Contract spraying crews and large farms need a spraying quadcopter for crops that a tractor can't enter: wet paddies, terraces, tall maize. Two people carry it on a pickup, set it down at the field's edge, and fly short loads all day, refilling and changing battery packs at each landing. The same aircraft spreads seed in other months, so all the spraying gear must come off and go back on in the field, by hand and without tools. Crews already own packs and chargers, and the aircraft must use those.

It works in sun, dust and pesticide from 0 to 40 °C, and is hosed down every evening.

We make farm machinery. We have our own machine, sheet metal, tube and assembly shops, and suppliers for plastics, composites, castings, forgings, rubber, coatings and electronics.

| Need | Target or limit |
|---|---|
| Spray load | 50 kg |
| Mass with packs, tank empty | 46 kg at most, for a two-person lift |
| Hover with full tank | 0.12 h (7 min), on 14 kW at most |
| Spray flow, in all | 20 L/min |
| Droplets, set in flight | 100 to 300 µm |
| Swath | 8 m |
| Size in flight, blades included | within 3.3 × 3.3 m |
| Size stowed | within 1.7 × 1.3 m |
| Existing packs | 48.1 V, 20 Ah (962 Wh), 6.7 kg, 190 × 140 × 320 mm, lowered in from above |
| Volume | 8,000 a year |
| Factory cost, without packs | 5,000 dollars |

The designer's answer:

## What 104 kg asks of four rotors

The load is 50 kg. I aim for 46 kg of aircraft, but my piece list comes to 52.6 kg and the wiring to 1.8 kg, so I size everything for about 104 kg. Each rotor then hovers on 104 × 9.81 / 4 = 255 N. I allow 480 N at full thrust, 1.9 times as much, for climbing and gusts. That 480 N at an arm's end is the main load case. The others are a hard landing with a full tank, and full thrust with an empty one, which loads the packs' carrier at 1,920 / (54.4 × 9.81) = 3.6 g. The stresses in loops and carrier under these two are still to be worked out.

## The choices that set the layout

| Choice | Taken | Rejected | What settles it |
|---|---|---|---|
| Propeller | 1,397 mm | 1,219 mm | Ideal hover power goes as 1/diameter: 15% more power cuts 7.2 min to 6.3 |
| Packs | two in parallel | one | 962 Wh at 14 kW lasts 4.1 min |
| Fold | sideways, on upright pins | downward | A hanging arm reaches 530 + 111 = 641 mm; its axis is 620 mm above ground |
| Stowing | two arms along the sides, two across the ends | all along the sides | Two arms need 2 × 530 mm; their folds stand 760 mm apart |
| Droplets | spinning discs | pressure nozzles | A disc's speed sets drop size apart from flow |
| Pumps | peristaltic | diaphragm | Only the hose meets the chemical, and turns measure the dose; the hose wears |
| Blades | moulded glass-filled nylon | laid-up carbon | 64,000 a year, under the cost limit |

The rotors stand 1,530 mm apart fore and aft and 1,450 mm across, which leaves 53 mm between tips. The tank hangs under their centre, so the balance shifts little as it empties. The packs hang behind it, where they lift straight out. Alone they would draw the loaded balance 13.4 × 296 / 104 = 38 mm aft; the nose equipment and radar work against that.

## Rotor drive

Hover takes 14 N m at 1,970 rpm, or 2.9 kW at the shaft. Full thrust takes 27 N m at 2,700 rpm. The controllers cap the rotors there, short of the 3,100 rpm above which the blades may flutter. A flat outrunner rated 18 N m, with 32 N m at peak, drives the propeller directly. A reducer would add mass and wear for torque that the motor already has. Lift passes from the shaft's flange through two 6003 bearings to a circlip in the cast base.

A blade of about 0.39 kg, with its centre 0.3 m out, pulls 0.39 × 0.3 × 283² = 9.4 kN at full speed. The neck's section is about 380 mm², so it sees 25 MPa. The eye round the bolt averages 9,400 / (32 × 14) = 21 MPa, but peaks higher beside the hole; that peak must be calculated before the tests. The root is 14 mm thick and would set with voids in one shot, so I mould a core first and a skin over it. Each blade swings on an M8 bolt and folds in over its arm.

## Arms that fold and stay stiff

The arms are 55 × 1.2 mm tube in 7075-T6. The worst section is at the first saddle in the frame, 724 + 45 = 769 mm from a rear rotor: 480 N × 0.769 m = 369 N m, over a modulus of 2,670 mm³, is 138 MPa.

At the fold, two cast knuckles butt together. If the lower pin alone held the joint shut, it would carry 480 × 0.475 / 0.067 = 3.4 kN, or 30 MPa of shear in 12 mm. The red lever closes over lips on both knuckles and shares that pull. A spring plunger locks it, and a set screw takes up 0.5 mm of play.

Two moulded shells clamp the stubs on saddles 63 mm apart, so the loaded saddles see about 6 kN. Each has two extra ribs there, above at the outer saddle and below at the inner.

## A spray module that lifts off

Two rails carry the tank, pumps and landing loops. The platform stands on four posts; a hole and a slot locate it. Two over-centre latches hold it, each with a 6 mm wire loop and a safety catch. At full thrust a full module of about 65 kg pulls 65 × 9.81 × 1.9 / 4 = 303 N in each wire leg, about 15 MPa at the thread. The latches' preload comes on top: it must keep the module on its posts, and isn't set yet.

The loops pass round the tank and touch ground over 807 mm of length and 650 mm of width. They lean outward, so a tie below joins them. In a level landing it holds 510 N × 130 / 379 = 175 N for each g.

## From tank to droplets

Each pump squeezes two hoses: 2 × 14 ml × 400 rpm = 11 L/min, and one pump feeds one disc. A blocked line would load the hoses beyond their 3 bar, so a relief valve joins each pump's two manifolds. It opens at 2.5 bar and lets the liquid back to the inlet. The discs hang under the rear rotors, about 1,560 mm apart, where the downwash spreads the spray. Throwing 11 L/min off an 80 mm disc at 6,500 rpm takes 0.18 kg/s × 27 m/s × 0.04 m = 0.2 N m, which is all that the atomizer motor is rated for.

## Materials and processes at 8,000 a year

| Pieces | Material | Process | What it asks |
|---|---|---|---|
| Knuckles, motor mounts, bases, bells, controller cases | A380 | die casting | draft; only seats and joints machined |
| Arm tubes, stubs | 7075-T6 | sawn, drilled | screws on the neutral axis |
| Rails, cross members | 6063-T6 | extruded, sawn; rails also milled | one section to start from |
| Landing loops, tie | 6063-T6 | mandrel bending in T4, then ageing to T6 | one radius and one plane each |
| Pack carrier | 5052-H32 | laser and bend | straight folds |
| Frame, nose, handles, clamps, pump housings, blades | PA6-GF30 | injection moulding | even walls |
| Hood, spray box; guards | ASA; PA6 | injection moulding | draft, bosses |
| Tank | HDPE | rotational moulding | 3 mm wall, round edges, blind pockets for inserts |
| Manifolds, filler caps | PP | injection moulding | slides for the manifold's bores |
| Fold pins, motor shafts | 42CrMo4, nickel plated | turning | bar stock |

Blow moulding would thin the tank's wall in its deep pockets for packs, pumps and spray box.

Stators with their magnet rings, controller modules, bearings, pump and atomizer motors, relief valves, sensors, seals and fixings are bought.

## Current, cables and hoses

Hover draws 14,000 / 48 = 292 A, or 146 A through each 250 A battery socket. The busbars' trunk is 44 × 2 mm, so it runs at 3.3 A/mm². Each arm has a 150 A fuse and two 12 mm² wires. They cross the fold through the knuckles' open side, held by a rubber guide at each end. The wet gear has an isolated data bus, so a short there stops no rotor.

## Building and servicing it

Motors, arms and pumps are built on the bench. The arms are laid into the lower shell with their cables threaded, and the upper shell closes over them. The platform is then lowered onto the finished module. In the field, packs lift out, the strainer unscrews by hand, and the pump hoses slide out once the cover is off.

## Check against the brief

| Target | Verdict |
|---|---|
| 50 kg load | 1,920 N of thrust against 1,024 N of weight, by calculation; tank volume to be checked by filling |
| 46 kg | **Missed:** about 54 kg. Cast and moulded parts where carbon would be lighter |
| 0.12 h on 14 kW | Uses 1.68 of 1.92 kWh; the shafts take 4 × 2.9 = 11.6 kW, which leaves 2.4 kW for losses and spraying; to be tested |
| 20 L/min | 22 L/min from pump displacement; to be tested at the discs |
| 100 to 300 µm | To be tested; at its top speed of 16,000 rpm a disc takes only about 2 L/min |
| 8 m swath | To be tested |
| 3.3 × 3.3 m | Met: 2.93 × 2.85 m |
| 1.7 × 1.3 m stowed | Met: about 1.50 × 1.13 m |
| Gear off by hand | **Missed in part:** tank, pumps and landing loops come off with two latches, one plug and two hose couplings, but the discs, their lances and their hoses stay on the arms. The seed spreader isn't in the model, and needs landing loops of its own |
| Existing packs | Two of 190 × 140 × 320 mm fit, on shelves and guides. Not shown: that they have the ledges, lugs, catch, end grooves and plug drawn here, and can each give 146 A in hover and 750 / 2 = 375 A at full thrust. Ask the buyer before release |
| Hosing down, pesticide, 0 to 40 °C | To be tested; seams, sockets and boxes have foam seals, and I claim no rating |
| 8,000 a year | The processes are chosen for it; rates to be confirmed with the suppliers |
| 5,000 dollars | Not costed, which must be done before release; served by moulded blades, castings in place of milled nodes, and stock tube |

Weak spots in this model: a quadcopter can't spare a rotor. If one fails, the flight computer must cut the rest; this and the limits that follow are still to be programmed. It must keep each flight inside the field's marked edge, no higher than 10 m and no faster than 8 m/s, so a fall takes √(2 × 10 / 9.81) = 1.4 s and carries 8 × 1.4 = 11 m. To allow for wind, slopes and a late cut, the crew keeps 30 m clear round the field, and stands as far off itself until the rotors stop. A thrown blade, at 0.3 × 283 = 85 m/s, could fly farther, so a safe distance from that has to be found before release. The nylon blades need fatigue tests, and flutter is estimated to start only above 3,100 rpm. A rotor at full thrust draws more than its fuse's rating, so it may do so only for seconds.

To do next; the model below has none of it yet, and 1 to 4 hold up its release, as do the packs, the cost and the safe distance from a thrown blade above:

1. Prove the blades against fatigue and flutter before the first flight.
2. Choose the arm fuses by their time curve: at 40 °C they must outlast the motors' 10 s at full thrust, and still blow before the wires overheat.
3. Save 54.4 − 46 = 8.4 kg, starting with carbon for the frame, knuckles and motor mounts; what that saves and costs, and where the rest comes from, is to be worked out. Until then, carry it without packs, at 41 kg.
4. Make the lances come off by hand, with their hoses clipped outside the arms and their motors' plugs moved out of the stems.
5. Ask the buyer whether 2 × 2 = 4 L/min will do for the finest drops; more needs stronger disc motors.

design.py (build123d, millimetres) builds the pieces and their assembly, and ends with product, the parts list, where each made piece names the folder of its shop programs. Its other words: bodies: what moves as one, the first standing still; joins: how the copies of a body hold; joints: a tree, each at 0 in the pose drawn; stops: copies that meet at the end of a range; followers: pushed along until they touch; order: each copy with the way it comes from, and how far; show: about six seconds of the product at work; carries: the load of its use; yearly: how many are made in a year; spec: the ratings, loads, sizes and flows of such a product; drives: what moves each axis; tools: tool points with their payload; balances: it walks, flies, swims or balances; harnesses: wires and cables with their ends, holds and runs, cut to length. Part 1 of 5:

FILE: design.py
"""Agricultural spraying quadcopter: 50 kg payload, folding arms, a latched tank module and two rotary atomizers."""

import math
from collections import namedtuple
from functools import cache

from build123d import *


# ---- Sizes. The nose points to -x, the left side to -y.
BOTH = (-1, 1)
DRAFT = 1
SPAN_X, SPAN_Y = 1530, 1450  # between the rotor axes
ARM_Z = 620
FRONT_ROOT_X, REAR_ROOT_X, ROOT_Y = -284, 224, 244  # the mouths of the arm sockets
COARSE = {3: 0.5, 4: 0.7, 5: 0.8, 6: 1, 8: 1.25, 10: 1.5}

# Arms and folds. In a fold's own frame x runs outward from the pins, and the arm folds toward -y.
TUBE_D, TUBE_WALL = 55, 1.2
FOLD_TO_ROTOR = 530  # the folds and their levers
SIDE_FOLD, END_FOLD = 130, 105  # the arms wrap round the body: two along its sides, two across its ends
STUB_INSIDE, SADDLES, SADDLE_PITCH, PEG_D = 122, (45, 108), 8, 6  # measured inward from the socket's mouth
SEAM = 0.3  # the halves of a clamp stand so far off its middle, so that their screws squeeze the tube
SOCKET_DEPTH, SOCKET_BORE, SOCKET_R, SOCKET_SEAT = 44, 55.2, 30.9, 32
STUB_END, TUBE_START, TUBE_END = -36, 60, 380
BUTT_X, KNUCKLE_HALF, EAR = 55, 32, 7
PIN_Y, PIN_D, PIN_SEAT, PIN_HEAD, BUSH_D = -20, 12, 12, 18, 14
PIN_GROOVE_D, PIN_GROOVE_W, PIN_GROOVE_Z = 10, 4, -7  # below the knuckle's face
LIP, LIP_Y, LEVER_Y, LEVER_Z, LEVER_WIDTH = 7, 47, 41, -16, 32
LEVER_PLAY, SET_SCREW_Y = 0.5, 39.5  # a set screw takes up the play and the wear of the lips
SOCKET_SCREWS, CATCH_LIFT = (-66, 94), 4.5
EAR_BACK, EAR_TAIL, STOP_HEAD = (-5, -7.5), (-34, -26), 8.5
GUIDE_T, POWER_WAY, HOSE_WAY, LEAD_WAY = 8, (13, 0, 12), (12, 0, -9), (5.6, 15, 0)  # bore, y, z

# Motor mounts, drives and propellers. Their origin lies on the arm's axis, under the rotor.
MOUNT_WALL, MOUNT_START, MOUNT_END, MOUNT_HALF, MOUNT_TOP, MOUNT_FLOOR = 1.5, -275, 45, 39, 73, -33
TRAY_TOP, TRAY_HALF, SLEEVE_R, COLLAR_END, MOUNT_PANEL = 40, 37, 31.5, -220, (-52, 30, -2, 18)
MOUNT_CLAMPS, CLAMP_HIGH, CLAMP_LOW = (-250, -163), 35.2, -36
CROSS_BOLT_X, CROSS_BOLT_Z, CROSS_SLEEVE_D, CROSS_SLEEVE_L, CROSS_WASHER = 30, 52, 12, 66, (20, 8.4, 1)
ESC_START, ESC_END, ESC_HIGH, ESC_SCREW_X, ESC_SCREW_Y = -274, -104, 24, (-262, -116), 28
ESC_ROOF, ESC_FINS, ESC_FIN_PITCH, ESC_LEADS_X, LAMP_X = 1.6, 17, 6.5, (-144, -126), -263
GUARD_HALF, GUARD_LOW, GUARD_HIGH, GUARD_DEPTH, GUARD_WALL = 44, -72, 72, 66, 1.7
GUARD_SCREWS = [(y, z) for y in (-27, 27) for z in (-26, 26)]
LANCE_SCREW_X, LANCE_SCREW_Y = (-50, 14), 29
BELL_D, BELL_LOW, BELL_TOP, BELL_WALL, BELL_BAND, BELL_RIBS, BELL_VENTS = 168, 86, 134, 1.6, 5, 12, 6
BASE_Z, BASE_RIM_D, BASE_VENTS, BASE_TUBE_TOP = 77, 166, 18, 125
STATOR_D, STATOR_H, STATOR_BORE, STATOR_Z, STATOR_SLOTS = 136, 27, 44, 93, 36
RING_D, AIR_GAP = 152, 0.6
SHAFT_D, BEARING_D, BEARING_W, BEARING_Z = 17, 35, 10, (80, 111)  # 6003 with rubber seals
FLANGE_D, FLANGE_Z, HUB_Z, PILOT_D, CLAMP_Z = 42, 131, 137, 14, 146
HUB_SCREW_R, PHASE_X = 15, -44
CLAMP_T, CLAMP_WIDTH, BLADE_PIVOT, ROOT_T, ROOT_R, ROOT_BORE, WASHER_T = 4, 44, 45, 14, 24, 16, 1
PROPELLER_D, PROPELLER_PITCH = 1397, 381  # 55 x 15 inch
BLADE_Z = CLAMP_Z + CLAMP_T + WASHER_T + ROOT_T / 2
# The sections are 8 to 11% thick, with their mass forward: in damp nylon the blade is free of flutter and divergence to 3100 rpm.
BLADE_ROWS = [(58, 18, 18, 13), (80, 20, 21, 13), (110, 26, 36, 12), (150, 36, 66, 10.5), (200, 41, 81, 9.5), (270, 40, 76, 9),
              (360, 36, 64, 9), (460, 30, 52, 8.5), (560, 24, 41, 7), (640, 17, 31, 4.5), (PROPELLER_D / 2 - 0.5, 6, 22, 2)]  # radius, ahead, behind, thick
# A blade is moulded in two shots of the same nylon, so that its thick part has no voids: a core, and a skin over it.
CORE_ROWS, CORE_FROM, CORE_EDGE, CORE_SHARE = [*BLADE_ROWS[:-2], (595, 21, 37, 6.2)], 5.5, 1.4, 0.55  # the core lies where the blade is thicker than CORE_FROM

# Lances. The stem's origin is its pivot, and it points down its own z.
LANCE_X, LANCE_Z, LANCE_ANGLE = -10, -97, 17
STEM_HALF, STEM_WALL, STEM_STEP, STEM_END, FEED_X = 21, 2.4, -150, -244, -32
STEM_SCREWS = [(4, -60), (4, -135), (12, -222)]
CHEEK_OUT, CHEEK_FOOT, STOP_R, STOP_PEG, LANCE_OUT = 35, 4, 16, 7, 37  # the peg and its slot
ATOMIZER_D, ATOMIZER_L, DISC_D, DISC_Z, DISC_VANES = 48, 50, 80, -306, 24
FEED_Z, FEED_SPIGOT, FEED_BORE, FEED_RING = -286, 9, 6, (6.5, 9)  # the way through the atomizer to the ring round its hub

# Centre frame, nose and battery carrier, drawn in the product's x and y with z = 0 on the arms' axes.
FRAME_HALF, FRAME_WALL, FRAME_DRAFT, FRAME_EDGE = 50, 2.5, 1.5, 8
FRAME_FRONT, FRAME_BACK, WAIST_Y, WAIST_X, WAIST_HALF = -185, 160, 172, -30, 48
FRAME_SEAM, SEAM_FOAM = 0.65, 2  # each shell stands so far off the middle: the through-bolts clamp the stubs, and squeeze the foam in the seam
BLOCK_HALF, BLOCK_SIDE, SOCKET_NOSE, FRAME_SCREW_Y = 52, 52, 28, 39.5
WELL_D, WELL_FLOOR, WELL_DRAFT, FRAME_NUT, FRAME_WASHER = 17.4, 5, 1, (9, 17), (17, 6.4, 1.2)  # the nut's shank and head
HATCHES, SPRUE_X = [(-108, -56, -68, 68), (-14, 135, -68, 68)], -35
HOSE_PORT, GROMMET_HOLE = (40, 100), 18
SEAT_X, SEAT_Y, SEAT_FLOOR = (-205, 145), 189, 4.7
SEAT_HOLES = [(16, 16), (16, 20), (20, 20), (20, 20)]  # along x and y: a hole and a slot locate the module, and the rear posts only bear
DRAINS, NOSE_WINDOW, SOCKET_WINDOW, SEAL_BED = [(-165, 0), (140, 0)], (40, 32), (28, 38), 2.5  # windows: half width and depth
SOCKET_FOAM, SOCKET_GAP = 2.5, 1.7  # the seal behind a battery socket, free and squeezed
GNSS_X, GNSS_Y, RADIO_FEET = -229, 189, [(159, s * 219) for s in BOTH]
HANDLE_X, HANDLE_Y, HANDLE_HALF, HANDLE_HIGH, HANDLE_WIDE, HANDLE_BAR = -17, 110, 112, 94, 30, 27
NOSE_FRONT, NOSE_FLOOR, NOSE_SEAM, COVER_WALL = -388, -72, 8, 2
CANOPY_ROWS = [(NOSE_FRONT, 62, 42), (-350, 67, 60), (-190, 80, 96), (-110, 84, 104), (60, 84, 100), (150, 80, 78)]  # x, half width, top
RED_EDGE = [(-400, 12), (-335, 12), (-305, 46), (-225, 66), (-180, 56), (-110, 84), (-95, 112)]
HOOD_FOAM, HOOD_GAP = 2, 1.35  # the seal under the hood's rim, free and squeezed
HOOD_SCREWS = [(x, s * 91) for x in (-160, 125) for s in BOTH]
COVER_SCREWS, GRILLE = [(-358, 22), (-182, 68)], (-268, 26)
NOSE_SCREW_Y, NOSE_PAD = 52, 5.5
NOSE_SCREWS = [(s * NOSE_SCREW_Y, z) for s in BOTH for z in (-7, -38)]
RADAR_D, RADAR_L, RADAR_X, RADAR_Z = 106, 170, -444, -8
RADAR_SCREWS = [(s * 35, -25) for s in BOTH]
CAMERA_SCREWS = [(-370, s * 35) for s in BOTH]
HUB_BOARD_X, HUB_BOARD, HUB_BOARD_Z = -268, (104, 96), NOSE_FLOOR + 10
COMPUTER_X, COMPUTER_SCREW_Y = -148, 52
CARRIER_T, CARRIER_R, CARRIER_HALF, CARRIER_BACK, CARRIER_TOP, CARRIER_FLANGE = 2.5, 3, 152, 396, 42, 22
BACK_T, BACK_FLANGE, BACK_LOW = 1.5, 22, -88
CARRIER_FRONT, FRONT_TOP, FRONT_LOW, SHELF = 196, -58, -114, 16  # the packs stand on a shelf of each cross sheet
GUIDE, GUIDE_PLAY, GUIDE_SCREW_Z, GROOVE_DEPTH = (25, 44), 0.3, 13, 6  # wide and long; the guides run in grooves in the packs' ends
PAD_X, PAD_Z, PAD_PITCH, PAD_T = 289, -41, 46, 7.2
PAD_SCREWS = [(PAD_X - PAD_PITCH, PAD_Z), (PAD_X, PAD_Z), (PAD_X, PAD_Z + PAD_PITCH)]
CARRIER_SCREWS = [(x, s * 140) for x in (42, 110, 132) for s in BOTH]
BATTERY, BATTERY_X, BATTERY_Y = (190, 140, 320), 296, 72
BAR_T, BAR_HALF, TRUNK_HALF, TAP_HALF, MINUS_Z, PLUS_Z = 2, 11, 22, 7, -34, -20  # busbars, 3.3 A/mm2 in hover
INSERT_HEAD = 1.5  # the terminals' inserts stand proud of the nylon
MINUS_TAPS, FUSE_X, FUSE_Y = [(x, s * 42) for x in (-88, 52) for s in BOTH], (-64, 24), (22, 52)
MINUS_TAB, PLUS_TAB, BOARD_FUSE_X = (84, 56), (112, 56), -6  # every terminal lies under a hatch
LATCH_Z, LATCH_Y, LATCH_THROW, LOOP_HALF, LOOP_DROP, LOOP_WIRE, TRUNNION_D = -32, 16, 18, 38, 72, 6, 12
LATCH_CATCH = (26, 15)  # the safety catch, up the lever and out from the wall

# Spray module: landing frame, tank and pumps.
LEG_D, LEG_WALL, LEG_BEND, FOOT_Y, LEG_JOINT_X = 38, 1.2, 70, 325, -20
LEG_RISE, LEG_BOLT_X, LEG_SLEEVE = 98, (-246, -218, 122, 152), (9, 6.2, 38)
TIE_D, TIE_WALL, TIE_BEND, TIE_Z, TIE_SOCKET, TIE_BOLT_Z = 22, 1.2, 66, 83.2, (22, 56), 42  # the socket's floor and mouth, from the leg's axis
RAIL_Y, RAIL_Z, RAIL_TOP, RAIL_LOW, RAIL_X, RAIL_WALL = 195, 492, 516.5, 471, (-260, 166), 1.5
CROSS_X, CROSS_SECTION, CROSS_REACH, CROSS_Z, CROSS_SCREW_Y = (-192, 95), (30, 20, 1.2), 170, 476, (145, 159)
RAIL_NOTCHES, NOTCH_EDGE, NOTCH_R, SHOE_T = [(-275, -217), (-167, 70), (120, 181)], -22, 10, 4  # the inner flange is left only under the cross members
TANK_SCREW_X, TANK_SCREW_Y = (-145, -110, -75, 75, 110, 145), 235
INSERT_D, INSERT_DEEP, HANGER_PROUD, BACK_PROUD = 14, 10, 2, 4  # blind pockets in the tank's wall, for heat-set inserts
TANK_TOP, TANK_WALL, TANK_EDGE, TANK_BLEND, TANK_BACK, TANK_BAY = 469, 3, 32, 8, 100, 156
TANK_FACETS = [((0, 0, TANK_TOP), (0, 0, 1)), ((0, 258, TANK_TOP), (0, 0.64, 1)), ((0, 408, 0), (0, 1, 0)), ((0, 408, 300), (0, 0.43, -1)), ((0, 0, 176), (0, 0, -1))]  # a point and the normal
TANK_ENDS = [((-245, 0, 0), (-1, 0, 0)), ((-245, 0, 400), (-1, 0, 0.9)), ((-245, 290, 0), (-1, 0.3, 0)), ((-245, 0, 270), (-1, 0, -0.5)),
             ((240, 0, 0), (1, 0, 0)), ((240, 0, 392), (1, 0, 0.9)), ((240, 250, 0), (1, 0.35, 0)), ((240, 0, 290), (0.6, 0, -1))]
SUMP_LOW, SUMP_BACK, OUTLET_X, OUTLET_Z, OUTLET_BOSS = 88, 82, 92, 118, 46
BAY_FLOOR, BAY_FRONT, BAY_HALF, PROBE_X = 335, -180, 124, 30  # the pocket in the tank's top
NECK_Y, NECK_Z, NECK_TILT, NECK_D, CAP_D = 346, 512, 20, 124, 146
RAMP_Z, RAMP_OUT, RAMP_ANGLE, GASKET_BORE, VENT_D = -12, 3, 2, 100, 8  # the caps' quarter-turn thread, gasket and vent
PORT_D, STEM_D, PORT_FLANGE, STRAINER_THREAD = 30, 24, 2, 20
PUMP_X, PUMP_Y, PUMP_Z, PUMP_HIGH, PUMP_WALL = 157, 66, 160, 66, 3
TRACK_R, HOSE_D, HOSE_BORE, HOSE_Z, HOSE_END = 42, 15, 10, (20, 44), 88
ROLLER_D, ROLLER_L, ROLLER_R, ROTOR_T, ROTOR_Z = 20, 44, 27.9, 3, 6.5  # the rollers squeeze the shut hoses' walls by 14 to 19%
PUMP_FLANGE_X, PUMP_FIXINGS = -53, [(s * y, z) for s in BOTH for y, z in ((52, 74), (37, 102))]
PUMP_COVER_SCREWS, PUMP_MOTOR_SCREWS = [(x, s * y) for x, y in ((-33, 33), (40, 46.5)) for s in BOTH], [(k * 14, s * 14) for k in BOTH for s in BOTH]
MANIFOLD_X, BRACKET_Z, COUPLING_X = 104, 318, 150
LINE_D, LINE_BORE, BARB_D, ROLLER_PIN_L, NEEDLE_BEARING = 18, 13, 14, 50, (10, 6, 8)
RELIEF_D, RELIEF_REACH, RELIEF_BORE = 10, 22, 6.4  # each manifold's spigot for the relief valve
SPRAY_BOX, SPRAY_BOX_X, SPRAY_BOARD = (150, 130, 74), -98, (90, 110)

ROTOR_HEADINGS = (140, 110, 88, 112)  # of a blade: front left, front right, rear left, rear right


# ---- Helpers and pieces
X, Y, Z = Vector(1, 0, 0), Vector(0, 1, 0), Vector(0, 0, 1)
CUT, KEEP = Mode.SUBTRACT, Mode.INTERSECT
Hole = namedtuple("Hole", "at along d depth kind", defaults=["drill"])  # kind: drill, tap, ream, or flat for a spot face


def plan(z):
    return Plane.XY.offset(z)


def side(y):
    """Sketched in x and z; a positive extrusion goes toward -y."""
    return Plane.XZ.offset(-y)


def front(x):
    """Sketched in y and z."""
    return Plane.YZ.offset(x)


def lean(length, angle=DRAFT):
    return length * math.tan(math.radians(angle))


def polar(radius, angle):
    return radius * math.cos(math.radians(angle)), radius * math.sin(math.radians(angle))


def ring_of(radius, count, start=0):
    return [polar(radius, start + 360 * k / count) for k in range(count)]


def paired(point):
    return [(point[0], s * point[1]) for s in BOTH]


def outline(plane, points, radius=0):
    """A polygon with round corners; a third number on a point is that corner's own radius."""
    clockwise = sum(a[0] * b[1] - a[1] * b[0] for a, b in zip(points, [*points[1:], points[0]])) < 0
    with BuildSketch(plane) as sketch:
        Polygon(*[tuple(p[:2]) for p in (reversed(points) if clockwise else points)], align=None)
        for p in points:
            if r := p[2] if len(p) > 2 else radius:
                fillet(sketch.vertices().sort_by_distance((p[0], p[1], 0))[0], r)
    return sketch.sketch


def slab(plane, a0, a1, b0, b1, radius=0):
    return outline(plane, [(a0, b0), (a1, b0), (a1, b1), (a0, b1)], radius)


def discs(plane, d, places=((0, 0),)):
    with BuildSketch(plane) as sketch:
        with Locations(*places):
            Circle(d / 2)
    return sketch.sketch


def hexagon(plane, across_flats):
    return outline(plane, ring_of(across_flats / math.sqrt(3), 6))


def turned(points, radius=0):
    """The half section (r, z) of a piece that is revolved about z."""
    return outline(Plane.XZ, points, radius)


def drills(holes):
    """What drill, tap and reamer take out. Threads stand at their major diameter, with the tap drill running on."""
    cutters = []
    for at, along, d, depth, kind in holes:
        r, deep = ((d - COARSE[d]) / 2, depth + 2 * COARSE[d]) if kind == "tap" else (d / 2, depth)
        run_on = [(r, depth), (r, deep)] if kind == "tap" else []
        with BuildPart() as cutter:
            revolve(turned([(0, -0.5), (d / 2, -0.5), (d / 2, depth), *run_on, (0, deep + (0 if kind == "flat" else 0.6 * r))]))
        cutters.append(Plane(at, z_dir=along) * cutter.part)
    return cutters


def sleeve(outer, bore, length):
    with BuildPart() as part:
        revolve(turned([(bore / 2, 0), (outer / 2, 0), (outer / 2, length), (bore / 2, length)]))
    return part.part


def bent(points, radius, outer, bore=0):
    """A rod, tube or hose along straights with bends of one radius."""
    with BuildPart() as part:
        with BuildLine() as way:
            FilletPolyline(*points, radius=radius)
        with BuildSketch(Plane(points[0], z_dir=Vector(points[1]) - Vector(points[0]))):
            Circle(outer / 2)
            if bore:
                Circle(bore / 2, mode=CUT)
        sweep(path=way.wire())
    return part.part


def arm_place(fore, hand):
    """The mouth of an arm's socket, with x along the arm, and the length from there to the rotor."""
    root = Vector(FRONT_ROOT_X if fore < 0 else REAR_ROOT_X, hand * ROOT_Y, ARM_Z)
    reach = Vector(fore * SPAN_X / 2, hand * SPAN_Y / 2, ARM_Z) - root
    return Plane(root, x_dir=reach, z_dir=Z).location, round(reach.length)


def stub_length(fore):
    return STUB_INSIDE + arm_place(fore, 1)[1] - FOLD_TO_ROTOR + STUB_END


def stub_holes(fore):
    screw_x = stub_length(fore) + SOCKET_SCREWS[0] - STUB_END
    return [Hole((STUB_INSIDE - SADDLES[1], 0, -TUBE_D / 2), Z, PEG_D + 0.1, 4), *[Hole((screw_x, s * TUBE_D / 2, 0), Y * -s, 4.5, 4) for s in BOTH]]


ARM_TUBE_HOLES = [*[Hole((SOCKET_SCREWS[1] - TUBE_START, s * TUBE_D / 2, 0), Y * -s, 4.5, 4) for s in BOTH],
                  *[Hole((FOLD_TO_ROTOR + MOUNT_CLAMPS[1] - TUBE_START, s * TUBE_D / 2, 0), Y * -s, PEG_D + 0.6, 4) for s in BOTH]]


def arm_tube(length, wall, holes):
    with BuildPart() as part:
        extrude(discs(front(0), TUBE_D), length)
        extrude(discs(front(0), TUBE_D - 2 * wall), length, mode=CUT)
        add(drills(holes), mode=CUT)
    return part.part


def make_front_stub():
    return arm_tube(stub_length(-1), TUBE_WALL, stub_holes(-1))


def make_rear_stub():
    return arm_tube(stub_length(1), TUBE_WALL, stub_holes(1))


def make_arm_tube():
    return arm_tube(TUBE_END - TUBE_START, TUBE_WALL, ARM_TUBE_HOLES)


def make_cable_guide():
    """A rubber bung that holds the wires and the hose in a tube. Its slits let it onto them from the side."""
    r = TUBE_D / 2 - TUBE_WALL + 0.4
    with BuildPart() as part:
        revolve(outline(plan(0), [(0, 0), (0, r), (GUIDE_T - 1.5, r - 0.12), (GUIDE_T, r - 1), (GUIDE_T, 0)]), Axis.X)
        for d, y, z in (POWER_WAY, HOSE_WAY, LEAD_WAY):
            extrude(discs(front(0), d, [(y, z)]), GUIDE_T, taper=-DRAFT, mode=CUT)
            extrude(slab(front(0), y, TUBE_D / 2, z - 0.4, z + 0.4), GUIDE_T, taper=-DRAFT, mode=CUT)
        extrude(outline(front(GUIDE_T), [(-9, -22), (-23, -10), (-23, 10), (-9, 22)], 3), 2 - GUIDE_T, taper=3, mode=CUT)
    return part.part


def blanking_plug(bore):
    with BuildPart() as part:
        extrude(discs(front(GUIDE_T), bore + 0.5), -GUIDE_T - 2, taper=-DRAFT)
    return part.part


def make_hose_way_plug():
    return blanking_plug(HOSE_WAY[0])


def make_lead_way_plug():
    return blanking_plug(LEAD_WAY[0])


def knuckle_tunnel():
    """The cable way, open on the side to which the arm folds; inside the pins the butt face is relieved."""
    with BuildPart() as part:
        loft([slab(front(x), -h, h, -h, h, r) for x, h, r in ((BUTT_X + 1, 29.9, 9), (-14, 28.7, 9), (STUB_END + 3, 25.8, 24))], ruled=True)
        extrude(slab(front(BUTT_X + 1), -44, -6, -22, 22, 4), STUB_END + 2 - BUTT_X, taper=DRAFT)
        extrude(outline(plan(0), [(BUTT_X + 1, PIN_Y), (BUTT_X, PIN_Y), (BUTT_X - 3.6, -44), (BUTT_X + 1, -44)]), 40, both=True)
        for s in BOTH:  # lands for the pins and the stop screws
            for x, near, far, thick in ((11, -32, PIN_Y + 9.5, PIN_SEAT), (25, -2, 13, 6)):
                extrude(slab(front(x), near, far, s * (KNUCKLE_HALF - thick), s * 33), STUB_END - x, taper=-DRAFT, mode=CUT)
    return part.part


def screw_pads(screw_x, start, end):
    """Lands for the socket's screws, which stand on the neutral axis of the arm."""
    with BuildPart() as part:
        extrude(slab(front(start), *[s * (SOCKET_SEAT + lean(abs(screw_x - start) - 5, 0.5)) for s in BOTH], -4.5, 4.5, 1), end - start, taper=0.5)
    return part.part


def tube_socket(floor, way, machined):
    """Cored with draft and bored parallel, so that the tube stands true in an even glue line."""
    with BuildPart() as part:
        extrude(discs(front(floor), SOCKET_BORE - (0 if machined else 1.6)), way * SOCKET_DEPTH, taper=0 if machined else -0.7)
        extrude(discs(front(floor + way * SOCKET_DEPTH), SOCKET_BORE + 2), -way * 3, taper=30)  # lead-in
    return part.part


def fold_stop(angle):
    """Where the screw head stands that the ears' tails meet after folding so far."""
    edge = (Vector(*EAR_TAIL) - Vector(*EAR_BACK)).normalized()
    head = Vector(*EAR_TAIL) - edge * 7 + edge.cross(Z) * STOP_HEAD / 2 - Y * PIN_Y
    return tuple(round(v, 2) for v in head.rotate(Axis.Z, -angle) + Y * PIN_Y)[:2]


PIN_SCREWS = [Hole((0, -KNUCKLE_HALF, s * (KNUCKLE_HALF + PIN_GROOVE_Z)), Y, 4, 8, "tap") for s in BOTH]
STUB_KNUCKLE_HOLES = [Hole((0, PIN_Y, KNUCKLE_HALF), -Z, PIN_D, 2 * KNUCKLE_HALF + 2, "ream"), *PIN_SCREWS,
                      *[Hole((*fold_stop(angle), s * KNUCKLE_HALF), Z * -s, 5, 9, "tap") for s in BOTH for angle in (SIDE_FOLD, END_FOLD)],
                      *[Hole((BUTT_X, LEVER_Y, z), -X, d, LIP + 1) for z, d in ((LEVER_Z, 5.1), (-LEVER_Z, 5.5))],
                      *[Hole((SOCKET_SCREWS[0], s * SOCKET_SEAT, 0), Y * -s, 4, 7, "tap") for s in BOTH]]


def pin_cores():
    return [extrude(discs(plan(s * 10), 8.5, [(0, PIN_Y)]), s * 60, taper=-1.5, mode=Mode.PRIVATE) for s in BOTH]


def make_stub_knuckle(machined=True):
    mouth, half = STUB_END - SOCKET_DEPTH, KNUCKLE_HALF
    with BuildPart() as part:
        loft([slab(front(-42), -23, 23, -23, 23, 16), slab(front(-16), -half - 0.4, half + 0.4, -half - 0.3, half + 0.3, 11),
              slab(front(BUTT_X), -half - 1.1, half + 1.1, -half - 1.1, half + 1.1, 11)], ruled=True)
        extrude(discs(front(mouth), 2 * SOCKET_R), 68, taper=-0.65)
        extrude(slab(front(BUTT_X), 24, LIP_Y, LEVER_Z - 6, 6 - LEVER_Z, 6), -LIP, taper=DRAFT)
        add(screw_pads(SOCKET_SCREWS[0], -16, SOCKET_SCREWS[0] - 7))
        add(knuckle_tunnel(), mode=CUT)
        add(tube_socket(STUB_END, -1, machined), mode=CUT)
        extrude(discs(front(STUB_END), 50), 3, taper=3, mode=CUT)
        add(pin_cores(), mode=CUT)
        for s in BOTH:  # the lands are cored behind the pins
            extrude(slab(front(-10), -25, -15.5, s * 27.7, s * 40, 2), -30, taper=-DRAFT, mode=CUT)
        if machined:
            for s in BOTH:
                extrude(slab(plan(s * half), -40, BUTT_X + 1, -40, 40), s * 3, mode=CUT)
            add(drills(STUB_KNUCKLE_HOLES), mode=CUT)
    return part.part


ARM_KNUCKLE_HOLES = [Hole((0, PIN_Y, KNUCKLE_HALF + EAR), -Z, BUSH_D, 2 * (KNUCKLE_HALF + EAR) + 2, "ream"),
                     *[Hole((SOCKET_SCREWS[1], s * SOCKET_SEAT, 0), Y * -s, 4, 7, "tap") for s in BOTH]]


def make_arm_knuckle(machined=True):
    mouth, half, top, back, tip = TUBE_START + SOCKET_DEPTH, KNUCKLE_HALF, KNUCKLE_HALF + EAR + 0.5, BUTT_X + LIP, EAR_TAIL[0] - 1
    with BuildPart() as ears:
        extrude(outline(plan(-top), [(BUTT_X, -32.8), (BUTT_X, -3), (*EAR_BACK, 14), (*EAR_TAIL, 3), (EAR_TAIL[0], -31.8, 3)]), 2 * top)
        extrude(outline(side(0), [(BUTT_X, -top), (BUTT_X, top), (tip, top - 0.9), (tip, 0.9 - top)]), 40, mode=KEEP)
        extrude(outline(side(0), [(BUTT_X, 1.1 - half), (BUTT_X, half - 1.1), (tip + 5, half - 0.2), (tip, half + 1.5), (tip, -half - 1.5), (tip + 5, 0.2 - half)]), 40, mode=CUT)
    with BuildPart() as part:
        extrude(outline(front(BUTT_X), [(-32.8, -top, 0), (-3, -top, 0), (-3, -half, 0), (32.8, -half), (32.8, half), (-3, half, 0), (-3, top, 0), (-32.8, top, 0)], 11), 4, taper=DRAFT)
        revolve(outline(plan(0), [(BUTT_X + 1, 0), (BUTT_X + 1, SOCKET_R + 0.55), (mouth, SOCKET_R), (mouth, 0)]), Axis.X)
        loft([slab(front(BUTT_X), 28, LIP_Y - 2, -7, 7, 2), slab(front(back), 28, LIP_Y - 2.5, -6.7, 6.7, 2)])
        loft([slab(front(BUTT_X + 3), -32.4, 32.4, 0.4 - half, half - 0.4, 11), slab(front(BUTT_X + 14), -24, 24, -24, 24, 12)])  # backs the butt plate's corners
        for y, high in ((-7, top), (-21, top), (21, half)):  # gussets behind the ears and the butt face
            loft([slab(front(BUTT_X + 3), y - 2, y + 2, 0.5 - high, high - 0.5), slab(front(88), y - 1.4, y + 1.4, -20, 20)])
        add([ears.part, screw_pads(SOCKET_SCREWS[1], BUTT_X + 2, SOCKET_SCREWS[1] + 7)])
        add(tube_socket(TUBE_START, 1, machined), mode=CUT)
        extrude(discs(front(TUBE_START), 51), BUTT_X - TUBE_START, taper=-20, mode=CUT)
        if machined:
            extrude(slab(side(0), tip - 1, BUTT_X, -half - 0.1, half + 0.1), 40, mode=CUT)
            add(drills(ARM_KNUCKLE_HOLES), mode=CUT)
    return part.part


LEVER_SECTION = [(33.4, -23, 6), (52, -23, 6), (52, 22, 12), (36, 38, 12), (12, 38, 8), (1.5, 41, 1.5), (0, 37.4, 1.5), (11, 32.2, 8), (33.4, 32.2, 3)]
LEVER_SLOT_Y, LEVER_SLOT_Z = LIP_Y + 0.5, 27
FOLD_LEVER_HOLES = [Hole((-LEVER_WIDTH / 2, LEVER_Y, LEVER_Z), X, 5.1, LEVER_WIDTH + 1), Hole((-LEVER_WIDTH / 2, LEVER_Y, -LEVER_Z), X, 8, 13, "tap"),
                    Hole((LEVER_WIDTH / 2, SET_SCREW_Y, 0), -X, 6, 12, "tap")]


def make_fold_lever():
    """Its slot closes over the lips of both knuckles, and so carries the arm's pull."""
    with BuildPart() as part:
        extrude(outline(front(0), LEVER_SECTION), LEVER_WIDTH / 2, both=True)
        extrude(slab(side(LEVER_SLOT_Y), -LIP - 0.05, LIP + LEVER_PLAY, -34, LEVER_SLOT_Z, 4.5), 16, mode=CUT)
        add(drills(FOLD_LEVER_HOLES), mode=CUT)
    return part.part


def make_catch_body():
    """An indexing plunger: the safety catch, whose pin drops into the stub knuckle's lip."""
    return sleeve(8, 5.04, 16)


def make_catch_pin():
    with BuildPart() as part:
        revolve(turned([(0, -CATCH_LIFT), (1.8, -CATCH_LIFT), (2.5, 1 - CATCH_LIFT), (2.5, 16), (5, 16), (5, 20), (7, 22), (7, 26, 2), (0, 26)]))
    return part.part


def make_fold_pin():
    """Its plain shank stands in the stub knuckle's reamed bore, where a set screw in the groove keeps it."""
    r, neck, under, top = PIN_D / 2 - 0.01, PIN_GROOVE_D / 2, EAR + 0.6, EAR + 3
    low, high = (PIN_GROOVE_Z + s * PIN_GROOVE_W / 2 for s in BOTH)
    with BuildPart() as part:
        revolve(turned([(0, -PIN_SEAT), (r - 0.5, -PIN_SEAT), (r, 0.5 - PIN_SEAT), (r, low), (neck, low), (neck, high), (r, high), (r, under), (PIN_HEAD / 2, under),
                        (PIN_HEAD / 2, top - 1), (PIN_HEAD / 2 - 1, top), (0, top)]))
    return part.part


def make_fold_bush():
    """Pressed in, its bore closes to 12.03."""
    with BuildPart() as part:
        add(sleeve(BUSH_D + 0.04, PIN_D + 0.07, EAR - 0.1))
        chamfer(part.edges().filter_by(GeomType.CIRCLE), 0.3)
    return part.part


def mount_body(inset=0):
    """The half on the -y side: a sleeve round the tube, the controller's tray, and the block under the motor."""
    i, start, r = inset, MOUNT_START + 2 * inset, SLEEVE_R - inset
    with BuildPart() as part:
        revolve(outline(plan(0), [(start, 0), (start, r + 1), (COLLAR_END, r + 1), (COLLAR_END + 5, r), (start + 190, r), (start + 190, 0)]), Axis.X)
        split(bisect_by=side(0))
        split(bisect_by=Plane((start, 0, 0), z_dir=(1, lean(1), 0)))
        extrude(slab(side(0), MOUNT_START + 1 + 2 * i, -80, 8 + i, TRAY_TOP - i, 4 - i), TRAY_HALF - i, taper=DRAFT)
        block = extrude(outline(side(0), [(-100 + i, MOUNT_FLOOR + i), (22 + i, MOUNT_FLOOR + i, 4 + i), (30 + i, -64 + i), (MOUNT_END - i, -64 + i), (MOUNT_END - i, MOUNT_TOP - i),
                                          (-64 + i / 2, MOUNT_TOP - i), (-82 + i / 2, 44 - i, 8 + i), (-100 + i, 44 - i)], 7 - i), MOUNT_HALF - i, taper=DRAFT, mode=Mode.PRIVATE)
        add(block.solid().fillet(5 - i, block.faces().sort_by(Axis.Y)[0].edges()))
        extrude(slab(side(1 + i - MOUNT_HALF), *[v + s * i / 2 for v, s in zip(MOUNT_PANEL, 2 * BOTH)], 3), 1.5, taper=-45, mode=CUT)
    return part.part


def mount_windows():
    """Openings for the motor's foot, the controller's leads and the lance's hose, and two that let air from the guard's vents under the controller."""
    with BuildPart() as part:
        extrude(slab(side(0), PHASE_X - 11, 41, MOUNT_TOP - 8, MOUNT_TOP + 3), 31.5, taper=3)
        extrude(slab(side(0), ESC_LEADS_X[0] - 5, ESC_LEADS_X[1] + 3, TRAY_TOP - 6, TRAY_TOP + 3), 21, taper=3)
        extrude(slab(side(0), -70, -8, MOUNT_FLOOR - 3, MOUNT_FLOOR + 6), 14, taper=3)
        extrude(slab(side(0), MOUNT_CLAMPS[0] + 10, MOUNT_CLAMPS[1] - 10, TRAY_TOP - 4, TRAY_TOP + 3), 25, taper=3)
        extrude(slab(side(0), MOUNT_END - 4, MOUNT_END + 3, -52, 58), 17, taper=3)
    return part.part


def mount_holes(left):
    """The left half has the clearance holes of the clamp screws, the right one their threads."""
    s = -1 if left else 1
    clamps = [(x, z) for x in MOUNT_CLAMPS for z in (CLAMP_HIGH, CLAMP_LOW)]
    return [*[Hole((x, 0, z), -Y, 5.5, TRAY_HALF + 1 if z > 0 else 11) if left else Hole((x, 0, z), Y, 5, 12, "tap") for x, z in clamps],
            *[Hole((k * CROSS_BOLT_X, s * MOUNT_HALF, CROSS_BOLT_Z), Y * -s, 8.3, 8) for k in BOTH],
            *[Hole((x, s * ESC_SCREW_Y, TRAY_TOP), -Z, 4, 9, "tap") for x in ESC_SCREW_X],
            *[Hole((MOUNT_END, y, z), -X, 4, 9, "tap") for y, z in GUARD_SCREWS if y * s > 0],
            *[Hole((x, s * LANCE_SCREW_Y, MOUNT_FLOOR), Z, 4, 9, "tap") for x in LANCE_SCREW_X]]


@cache
def mount_casting():
    with BuildPart() as ribs:
        for x in MOUNT_CLAMPS:  # saddles
            extrude(slab(side(0), x - 1.5, x + 1.5, -34, 36), MOUNT_HALF, taper=-DRAFT)
            extrude(slab(side(0), x - 3.8, x + 3.8, CLAMP_HIGH - 3.8, TRAY_TOP + 2, 3), MOUNT_HALF, taper=-0.6)
        for x in ESC_SCREW_X:  # lands for threads
            extrude(slab(side(-19), x - 5, x + 5, TRAY_TOP - 6.5, TRAY_TOP + 3, 2), 20, taper=-DRAFT)
        for x in LANCE_SCREW_X:
            extrude(slab(side(-21), x - 5, x + 5, MOUNT_FLOOR - 3, MOUNT_FLOOR + 6.5, 2), 20, taper=-DRAFT)
        for z in {z for _, z in GUARD_SCREWS}:
            extrude(slab(side(-19), MOUNT_END - 6.5, MOUNT_END + 3, z - 5, z + 5, 2), 20, taper=-DRAFT)
        extrude(discs(side(-CROSS_SLEEVE_L / 2), 16, [(s * CROSS_BOLT_X, CROSS_BOLT_Z) for s in BOTH]), 8, taper=-3)
        add(mount_body(MOUNT_WALL / 2), mode=KEEP)
    with BuildPart() as part:
        add(mount_body())
        for x in MOUNT_CLAMPS:  # lugs under the sleeve
            extrude(slab(side(0), x - 6, x + 6, CLAMP_LOW - 5.5, -24, 5), 10, taper=2)
        add(mount_body(MOUNT_WALL), mode=CUT)
        add(ribs.part)
        extrude(discs(front(MOUNT_START - 1), TUBE_D), TUBE_END - FOLD_TO_ROTOR - MOUNT_START + 2, mode=CUT)
        extrude(discs(side(-SLEEVE_R + 1), PEG_D + 0.3, [(MOUNT_CLAMPS[1], 0)]), -5, taper=2)
        extrude(discs(side(0), 3.7, [(x, CLAMP_LOW) for x in MOUNT_CLAMPS]), 8.5, taper=2, mode=CUT)
        add(mount_windows(), mode=CUT)
        split(bisect_by=side(-SEAM))
    return part.part


def make_mount_left(machined=True):
    with BuildPart() as part:
        add(mount_casting())
        if machined:
            add(drills(mount_holes(True)), mode=CUT)
    return part.part


def make_mount_right(machined=True):
    with BuildPart() as part:
        mirror(mount_casting(), Plane.XZ)
        if machined:
            add(drills(mount_holes(False)), mode=CUT)
    return part.part


CROSS_SLEEVE = (CROSS_SLEEVE_D + 0.04, 9, CROSS_SLEEVE_L)


def make_cross_sleeve():
    return sleeve(*CROSS_SLEEVE)


def make_cross_washer():
    return sleeve(*CROSS_WASHER)


ESC_SCREWS = [(x, s * ESC_SCREW_Y) for x in ESC_SCREW_X for s in BOTH]
CONTROLLER_CASE_HOLES = [Hole((x, y, TRAY_TOP + ESC_HIGH), -Z, 4.5, ESC_HIGH + 1) for x, y in ESC_SCREWS]


def make_controller_case(machined=True):
    top, w = TRAY_TOP + ESC_HIGH, MOUNT_WALL
    with BuildPart() as part:
        extrude(slab(plan(TRAY_TOP), ESC_START, ESC_END, -35, 35, 7), ESC_HIGH, taper=1.5)
        fillet(part.faces().sort_by(Axis.Z)[-1].edges(), 2)
        extrude(slab(plan(TRAY_TOP), ESC_START + w, ESC_END - w, w - 35, 35 - w, 7 - w), ESC_HIGH - ESC_ROOF, taper=1.5, mode=CUT)
        for x, y in ESC_SCREWS:  # screw posts in the side walls
            loft([slab(plan(z), x - r, x + r, y - math.copysign(r, y), math.copysign(out, y), 2) for z, r, out in ((TRAY_TOP, 3.4, 34.6), (top - ESC_ROOF, 4, 34))])
        for k in range(ESC_FINS):
            x = ESC_END - 19 - k * ESC_FIN_PITCH
            extrude(slab(plan(top), x - 0.9, x + 0.9, -31, 31), 7, taper=2)
        extrude(slab(plan(top), ESC_START + 20, ESC_START + 41, -31, 31, 3), 1.5, taper=10)
        extrude(slab(plan(top), LAMP_X - 5, LAMP_X + 5, -17, 17, 2), -ESC_ROOF - 1, taper=2, mode=CUT)
        if machined:
            add(drills(CONTROLLER_CASE_HOLES), mode=CUT)
    return part.part


def make_lamp_cover():
    """Milky lens over the window of the controller's navigation lamp."""
    with BuildPart() as part:
        extrude(slab(plan(0), -8, 8, -22, 22, 3), 7, taper=8)
        fillet(part.faces().sort_by(Axis.Z)[-1].edges(), 1.5)
        extrude(slab(plan(0), -6.5, 6.5, -20.5, 20.5, 1.5), 5.5, taper=8, mode=CUT)
    return part.part


def make_controller_module():
    """The potted power stage, bonded to the case's finned roof."""
    with BuildPart() as part:
        extrude(slab(plan(TRAY_TOP), ESC_START + 18, ESC_END - 18, -29, 29, 3), ESC_HIGH - ESC_ROOF)
        extrude(slab(plan(TRAY_TOP), *ESC_LEADS_X, -19, 19, 2), -33)
    return part.part


def guard_body(inset=0):
    i = inset
    with BuildPart() as part:
        extrude(slab(front(0), -GUARD_HALF + i, GUARD_HALF - i, GUARD_LOW + i, GUARD_HIGH - i, 22 - i), GUARD_DEPTH - i, taper=2.5)
        extrude(outline(side(60), [(80, -66 - i), (52 - i, -44 - i / 2), (52 - i, 44 + i / 2), (80, 66 + i)], 5 + i), 120, mode=CUT)
        fillet([e for e in part.edges() if e.bounding_box().min.X > 45 and (abs(e.center().Y) > 1 or abs(e.center().Z) > 63)], 5 - i)
    return part.part


GUARD_HOLES = [Hole((0, y, z), X, 4.5, 4) for y, z in GUARD_SCREWS]


def make_guard(machined=True):
    with BuildPart() as part:
        add(guard_body())
        extrude(slab(front(50), -17, 17, -42, 42, 6), 9, taper=8)
        add(guard_body(GUARD_WALL), mode=CUT)
        extrude(slab(front(48), -15, 15, -40, 40, 4), 8.6, taper=8, mode=CUT)
        extrude(discs(front(0), 12, GUARD_SCREWS), 51, taper=-0.6)
        extrude(discs(front(3), 8, GUARD_SCREWS), 52, taper=-0.6, mode=CUT)
        for s in BOTH:  # vents
            for z in range(-14, 15, 7):
                extrude(slab(front(53), s * 22.5 - 3, s * 22.5 + 3, z - 2, z + 2), -4, taper=3, mode=CUT)
        if machined:
            add(drills(GUARD_HOLES), mode=CUT)
    return part.part


MOTOR_BASE_HOLES = [Hole((k * CROSS_BOLT_X, s * 30.5, CROSS_BOLT_Z), Y * -s, CROSS_SLEEVE_D, 9, "ream") for k in BOTH for s in BOTH]
CIRCLIP_Z, CIRCLIP_GROOVE = BEARING_Z[1] + BEARING_W, (37, 1.6)  # DIN 472, 35


def phase_slot(z, grow=0):
    return slab(plan(z), PHASE_X - 9.5 - grow, PHASE_X + 9.5 + grow, -15 - grow, 15 + grow, 7 + grow)


def make_phase_grommet():
    with BuildPart() as part:
        for z, grow, high in ((BASE_Z - 1.5, 1.5, 1.5), (BASE_Z, 0.1, 3.1), (BASE_Z + 3.1, 0.6, 1.2)):
            extrude(phase_slot(z, grow), high)
        extrude(phase_slot(BASE_Z, -1), 5, both=True, mode=CUT)
    return part.part


def make_motor_base(machined=True):
    stock, rim, bore, seat = 0.5, BASE_RIM_D / 2, BEARING_D / 2, STATOR_BORE / 2
    with BuildPart() as part:
        revolve(turned([(bore - 3, BASE_Z), (rim + stock, BASE_Z), (rim + 0.3, BELL_LOW - 1.5), (rim - 1.5, BELL_LOW - 1.5), (rim - 1.8, BASE_Z + 1.6), (seat + 3, BASE_Z + 3.2),
                        (seat + 2.5, STATOR_Z + stock), (seat + 0.8, STATOR_Z + stock), (seat + 0.3, BASE_TUBE_TOP + stock), (bore - 0.3, BASE_TUBE_TOP + stock),
                        (bore - 1, BEARING_Z[0] + stock), (bore - 2.8, BEARING_Z[0] + stock)]))
        for x, y, _ in [hole.at for hole in MOTOR_BASE_HOLES]:  # four feet
            y -= math.copysign(3, y)
            loft([slab(plan(BASE_Z), x * 0.4, x * 1.31, y - 3, y + 3, 2), slab(plan(CROSS_BOLT_Z - 10), x * 0.75, x * 1.29, y - 2.4, y + 2.4, 2)])
        for angle in (45, 135, 225, 315):  # ribs from the bearing tube to the feet
            rib = loft([slab(plan(BASE_Z), bore - 2, 38, -1.6, 1.6), slab(plan(BASE_Z - 10), bore, 37, -1.1, 1.1)], mode=Mode.PRIVATE)
            add(rib.rotate(Axis.Z, angle))
        extrude(discs(plan(BASE_Z), 17, ring_of(68, BASE_VENTS, 10)), 5, taper=-3, mode=CUT)
        extrude(discs(plan(BASE_Z), 16, [polar(47, angle) for angle in (-12, 12, 66, 90, 114, 246, 270, 294)]), 5, taper=-3, mode=CUT)
        extrude(phase_slot(BASE_Z), 5, taper=-3, mode=CUT)
        if machined:
            extrude(discs(plan(BEARING_Z[0]), BEARING_D), 60, mode=CUT)
            revolve(turned([(seat - 0.02, STATOR_Z), (31, STATOR_Z), (31, 130), (0, 130), (0, BASE_TUBE_TOP), (seat - 0.52, BASE_TUBE_TOP), (seat - 0.02, BASE_TUBE_TOP - 0.5)]), mode=CUT)
            revolve(turned([(rim, BASE_Z), (rim + 1, BASE_Z), (rim + 1, BELL_LOW), (rim, BELL_LOW)]), mode=CUT)
            extrude(discs(plan(BASE_TUBE_TOP), BEARING_D + 1), -1, taper=45, mode=CUT)
            extrude(discs(plan(CIRCLIP_Z), CIRCLIP_GROOVE[0]), CIRCLIP_GROOVE[1], mode=CUT)
            add(drills(MOTOR_BASE_HOLES), mode=CUT)
    return part.part


def make_stator():
    top = STATOR_Z + STATOR_H
    with BuildPart() as part:
        revolve(turned([(STATOR_BORE / 2, STATOR_Z), (53, STATOR_Z), (54, STATOR_Z - 6), (63, STATOR_Z - 6), (65, STATOR_Z), (STATOR_D / 2, STATOR_Z),
                        (STATOR_D / 2, top), (65, top), (63, top + 6), (54, top + 6), (53, top), (STATOR_BORE / 2, top)]))
        with Locations((0, 0, STATOR_Z + STATOR_H / 2)), PolarLocations(STATOR_D / 2, STATOR_SLOTS):
            Box(5, 2.5, STATOR_H, mode=CUT)
    return part.part


def make_magnet_ring():
    return sleeve(RING_D - 0.08, STATOR_D + 2 * AIR_GAP, STATOR_H + 2)


HUB_SCREWS = ring_of(HUB_SCREW_R, 4, 45)
BELL_HOLES = [Hole((x, y, CLAMP_Z), -Z, 6.4, CLAMP_Z - HUB_Z + 1) for x, y in HUB_SCREWS]
RING_TOP = STATOR_Z + STATOR_H + 1


def make_motor_bell(machined=True):
    r, w, stock = BELL_D / 2, BELL_WALL, 0.5
    with BuildPart() as part:
        revolve(turned([(r + 0.1, BELL_LOW), (r - 0.7, BELL_TOP - 2, 3), (25.5, BELL_TOP), (24.5, CLAMP_Z), (PILOT_D / 2 - 0.7, CLAMP_Z), (PILOT_D / 2 - 0.4, HUB_Z - stock),
                        (22.5, HUB_Z - stock), (23, BELL_TOP - 2.8), (r - w - 0.7, BELL_TOP - 3.8, 1.5), (r - w, BELL_LOW)]))
        rib = loft([slab(plan(STATOR_Z - 1), RING_D / 2 - 0.3, r - 1.2, -1, 1), slab(plan(BELL_TOP - 3.2), RING_D / 2 - 1, r - 2, -1.6, 1.6)], mode=Mode.PRIVATE)
        with PolarLocations(0, BELL_RIBS):
            add(rib)
        vent = extrude(outline(plan(BELL_TOP - 7), [polar(33, 13), polar(77, 8), polar(77, 52), polar(33, 47)], 5), 10, taper=3, mode=Mode.PRIVATE)
        with PolarLocations(0, BELL_VENTS):
            add(vent, mode=CUT)
        if machined:
            extrude(discs(plan(BELL_LOW), RING_D), RING_TOP - BELL_LOW, mode=CUT)
            extrude(discs(plan(HUB_Z - 2), FLANGE_D + 2), 2, mode=CUT)
            revolve(turned([(r - 0.4, BELL_LOW), (r + 1, BELL_LOW), (r + 1, BELL_LOW + BELL_BAND), (r - 0.4, BELL_LOW + BELL_BAND)]), mode=CUT)
            extrude(discs(plan(HUB_Z), PILOT_D), 10, mode=CUT)
            add(drills(BELL_HOLES), mode=CUT)
    return part.part


SHAFT_TOP = CLAMP_Z + CLAMP_T - 0.5
MOTOR_SHAFT_HOLES = [Hole((x, y, HUB_Z), -Z, 6, 10, "tap") for x, y in HUB_SCREWS]
SHAFT_END_HOLE = Hole((0, 0, BEARING_Z[0] + 0.3), Z, 8, 20, "tap")
SHAFT_BORE = Hole(SHAFT_END_HOLE.at, Z, 6.8, 54)


def make_motor_shaft():
    """Its flange takes the propeller's screws, so lift goes straight into the bearings."""
    r, foot = SHAFT_D / 2, SHAFT_END_HOLE.at[2]
    with BuildPart() as part:
        revolve(turned([(0, foot), (r - 0.5, foot), (r, foot + 0.5), (r, CIRCLIP_Z), (r + 1.5, CIRCLIP_Z), (r + 1.5, FLANGE_Z), (FLANGE_D / 2, FLANGE_Z), (FLANGE_D / 2, HUB_Z),
                        (PILOT_D / 2 - 0.02, HUB_Z), (PILOT_D / 2 - 0.02, SHAFT_TOP - 0.5), (PILOT_D / 2 - 0.52, SHAFT_TOP), (0, SHAFT_TOP)]))
        add(drills([*MOTOR_SHAFT_HOLES, SHAFT_BORE, SHAFT_END_HOLE]), mode=CUT)
    return part.part


SPACER_L = BEARING_Z[1] - BEARING_Z[0] - BEARING_W

OUTER_SPACER, INNER_SPACER = (BEARING_D - 0.2, BEARING_D - 4, SPACER_L), (SHAFT_D + 4, SHAFT_D + 0.2, SPACER_L)
BLADE_GAP = ROOT_T + 2 * WASHER_T
BLADE_SLEEVE = (ROOT_BORE - 0.2, 8.2, BLADE_GAP - 0.4)  # short of the gap, so that the lock nut sets the washers' friction


def make_outer_spacer():
    return sleeve(*OUTER_SPACER)


def make_inner_spacer():
    return sleeve(*INNER_SPACER)


def make_blade_sleeve():
    return sleeve(*BLADE_SLEEVE)


def make_shaft_washer():
    return sleeve(20, 8.4, 2)


def make_blade_washer():
    return sleeve(38, ROOT_BORE + 0.2, WASHER_T)


CLAMP_OUTLINE = [(-BLADE_PIVOT - 19, -17, 15), (0, -CLAMP_WIDTH / 2 - 2, 40), (BLADE_PIVOT + 19, -17, 15), (BLADE_PIVOT + 19, 17, 15), (0, CLAMP_WIDTH / 2 + 2, 40), (-BLADE_PIVOT - 19, 17, 15)]
CLAMP_PUNCHES = [(PILOT_D + 0.1, (0, 0)), *[(8.2, (s * BLADE_PIVOT, 0)) for s in BOTH]]
CLAMP_PLATE_HOLES = [Hole((x, y, CLAMP_T), -Z, 6.4, CLAMP_T + 1) for x, y in HUB_SCREWS]


def flat_piece(points, thickness, punches, radius=0, holes=()):
    with BuildPart() as part:
        extrude(outline(plan(0), points, radius), thickness)
        for d, at in punches:
            extrude(discs(plan(0), d, [at]), thickness, mode=CUT)
        if holes:
            add(drills(holes), mode=CUT)
    return part.part


def make_clamp_plate():
    return flat_piece(CLAMP_OUTLINE, CLAMP_T, CLAMP_PUNCHES, holes=CLAMP_PLATE_HOLES)


CLAMP_BLOCK_HOLES = [Hole((x, y, BLADE_GAP), -Z, 6.4, BLADE_GAP + 1) for x, y in HUB_SCREWS]


def make_clamp_block(machined=True):
    """Stands between the clamp plates; the folded blades stop against it."""
    with BuildPart() as part:
        extrude(slab(plan(0), -17, 17, -17, 17, 6), BLADE_GAP, taper=1.5)
        extrude(outline(plan(0), ring_of(14.5, 4), 4), BLADE_GAP, taper=-2, mode=CUT)
        extrude(discs(plan(0), 4.7, HUB_SCREWS), BLADE_GAP, taper=-2, mode=CUT)
        if machined:
            add(drills(CLAMP_BLOCK_HOLES), mode=CUT)
    return part.part


def blade_point(row, t):
    """y, the mean line's height and the thickness at a share t of the chord. The blade lies along x and leads toward +y."""
    radius, ahead, behind, thick = row
    grown = min(1, (radius - BLADE_ROWS[0][0]) / 100)  # twist and camber grow out of the flat root
    slope, chord, coning = grown * PROPELLER_PITCH / (2 * math.pi * max(radius, 180)), ahead + behind, 30 * (grown * radius / 700) ** 2
    nose, tail = 0.55, 0.7 + 1.5 * grown  # the thickest place moves from the middle of the neck to a fifth of the chord
    crest, y = nose / (nose + tail), ahead - t * chord
    return y, coning + slope * y + grown * 0.16 * chord * (t * (1 - t) - 0.2), 1 + (thick - 1) * (t / crest) ** nose * ((1 - t) / (1 - crest)) ** tail


def core_thickness(thick):
    return CORE_EDGE + CORE_SHARE * (thick - CORE_FROM)


def blade_curves(row, core=False):
    """Points on the back, the mean line and the face of a section, from the leading edge aft."""
    span = [k / 200 for k in range(201) if not core or blade_point(row, k / 200)[2] >= CORE_FROM]
    curves = [], [], []
    for share in (0, 0.04, 0.13, 0.3, 0.5, 0.75, 1):
        y, mean, thick = blade_point(row, span[0] + share * (span[-1] - span[0]))
        for curve, way in zip(curves, (1, 0, -1)):
            curve.append((row[0] - BLADE_PIVOT, y, mean + way * (core_thickness(thick) if core else thick) / 2))
    return curves


def blade_spline(points):
    return Edge.make_spline([Vector(p) for p in points], parameters=[0, 0.06, 0.16, 0.32, 0.52, 0.76, 1])


@cache
def blade_body(core=False):
    """The outside of a blade or of its core. Neck and root carry 5 kN in hover and 9 kN at full speed."""
    sections, r, half = [], ROOT_R - 4 * core, (core_thickness(ROOT_T) if core else ROOT_T) / 2
    for row in CORE_ROWS if core else BLADE_ROWS:
        back, _, face = blade_curves(row, core)
        sections.append(Face(Wire([blade_spline(back), Edge.make_line(back[-1], face[-1]), blade_spline(face), Edge.make_line(face[0], back[0])])))
    with BuildPart() as part:
        loft(sections)
        revolve(turned([(0, -half), (r - 0.15, -half), (r, -1.4), (r, 1.4), (r - 0.15, half), (0, half)]))
    return part.part


def blade_bore():
    with BuildPart() as part:
        extrude(discs(plan(0), ROOT_BORE), ROOT_T / 2, both=True, taper=-0.5)
    return part.part


def blade_pips():
    """They hold the core in the middle of the second mould, and end flush with the skin."""
    with BuildPart() as part:
        for row in BLADE_ROWS[4:9:2]:
            y, mean, _ = blade_point(row, 0.2)
            extrude(discs(plan(mean), 5, [(row[0] - BLADE_PIVOT, y)]), 7, both=True, taper=5)
    return part.part


@cache
def make_blade_core_ccw():
    with BuildPart() as part:
        add(blade_pips())
        add(blade_body(), mode=KEEP)
        add(blade_body(core=True))
        add(blade_bore(), mode=CUT)
    return part.part


def make_blade_core_cw():
    with BuildPart() as part:
        mirror(make_blade_core_ccw(), Plane.XZ)
    return part.part


@cache
def make_blade_ccw():
    with BuildPart() as part:
        add(blade_body())
        for room in (blade_body(core=True), blade_pips(), blade_bore()):
            add(room, mode=CUT)
    return part.part


def make_blade_cw():
    with BuildPart() as part:
        mirror(make_blade_ccw(), Plane.XZ)
    return part.part


def stem_body(inset=0):
    i = inset
    with BuildPart() as part:
        extrude(outline(side(0), [(-36 + i, 30 - i, 28 - i), (30 - i, 30 - i, 28 - i), (30 - i, -22, 30 - i), (19 - i, -48, 30 + i), (18 - i, -190, 60), (25 - i, STEM_END + i, 11 - i),
                                  (-25 + i, STEM_END + i, 11 - i), (-18 + i, -190, 60), (-18 + i, STEM_STEP + i, 1 + i), (-46 + i, STEM_STEP + i, 11 - i)]), STEM_HALF - i, taper=DRAFT)
        fillet(part.faces().sort_by(Axis.Y)[0].edges(), 10 - i)
    return part.part


def stem_windows():
    """The hose's way in, and the seats of the feed valve and the atomizer's neck."""
    with BuildPart() as part:
        extrude(outline(side(0), [(-46, 4), (-8, 4), (12, 34), (-46, 34)]), 13, taper=3)
        extrude(discs(plan(STEM_STEP - 2), 9, [(FEED_X, 0)]), 7)
        extrude(discs(plan(STEM_END - 2), 18), 7)
    return part.part


def stem_holes(left):
    return [Hole((0, 0, 0), Y * (-1 if left else 1), 6.2, STEM_HALF + 1), *[Hole((x, 0, z), -Y, 3.8, STEM_HALF + 1) if left else Hole((x, 0, z), Y, 2.8, 13) for x, z in STEM_SCREWS]]


@cache
def stem_moulding():
    with BuildPart() as part:
        add(stem_body())
        add(stem_body(STEM_WALL), mode=CUT)
        extrude(discs(side(0), 11), STEM_HALF - 1, taper=-DRAFT)
        extrude(discs(side(0), 5.8), STEM_HALF - 2, taper=0.5, mode=CUT)
        extrude(discs(side(0), 7, STEM_SCREWS), STEM_HALF - 1.5, taper=-0.5)
        extrude(discs(side(0), 2.6, STEM_SCREWS), STEM_HALF - STEM_WALL, taper=0.5, mode=CUT)
        extrude(discs(side(-STEM_HALF), STOP_PEG, [(-STOP_R, 0)]), 3, taper=DRAFT)
        add(stem_windows(), mode=CUT)
        for x, z in [(x, z - abs(x)) for x in (-6, 0, 6) for z in (-168, -184, -200)]:  # vents
            extrude(slab(side(3 - STEM_HALF), x - 1.6, x + 1.6, z - 5, z + 5, 1.4), 4, taper=3, mode=CUT)
    return part.part


def make_stem_left(machined=True):
    with BuildPart() as part:
        add(stem_moulding())
        if machined:
            add(drills(stem_holes(True)), mode=CUT)
    return part.part


def make_stem_right(machined=True):
    with BuildPart() as part:
        mirror(stem_moulding(), Plane.XZ)
        if machined:
            add(drills(stem_holes(False)), mode=CUT)
    return part.part


def cheek_holes(left):
    s = -1 if left else 1
    return [Hole((LANCE_X, s * STEM_HALF, LANCE_Z), Y * s, 6.2, 5), *[Hole((x, s * LANCE_SCREW_Y, MOUNT_FLOOR + 0.5), -Z, 4.5, CHEEK_FOOT + 1) for x in LANCE_SCREW_X]]
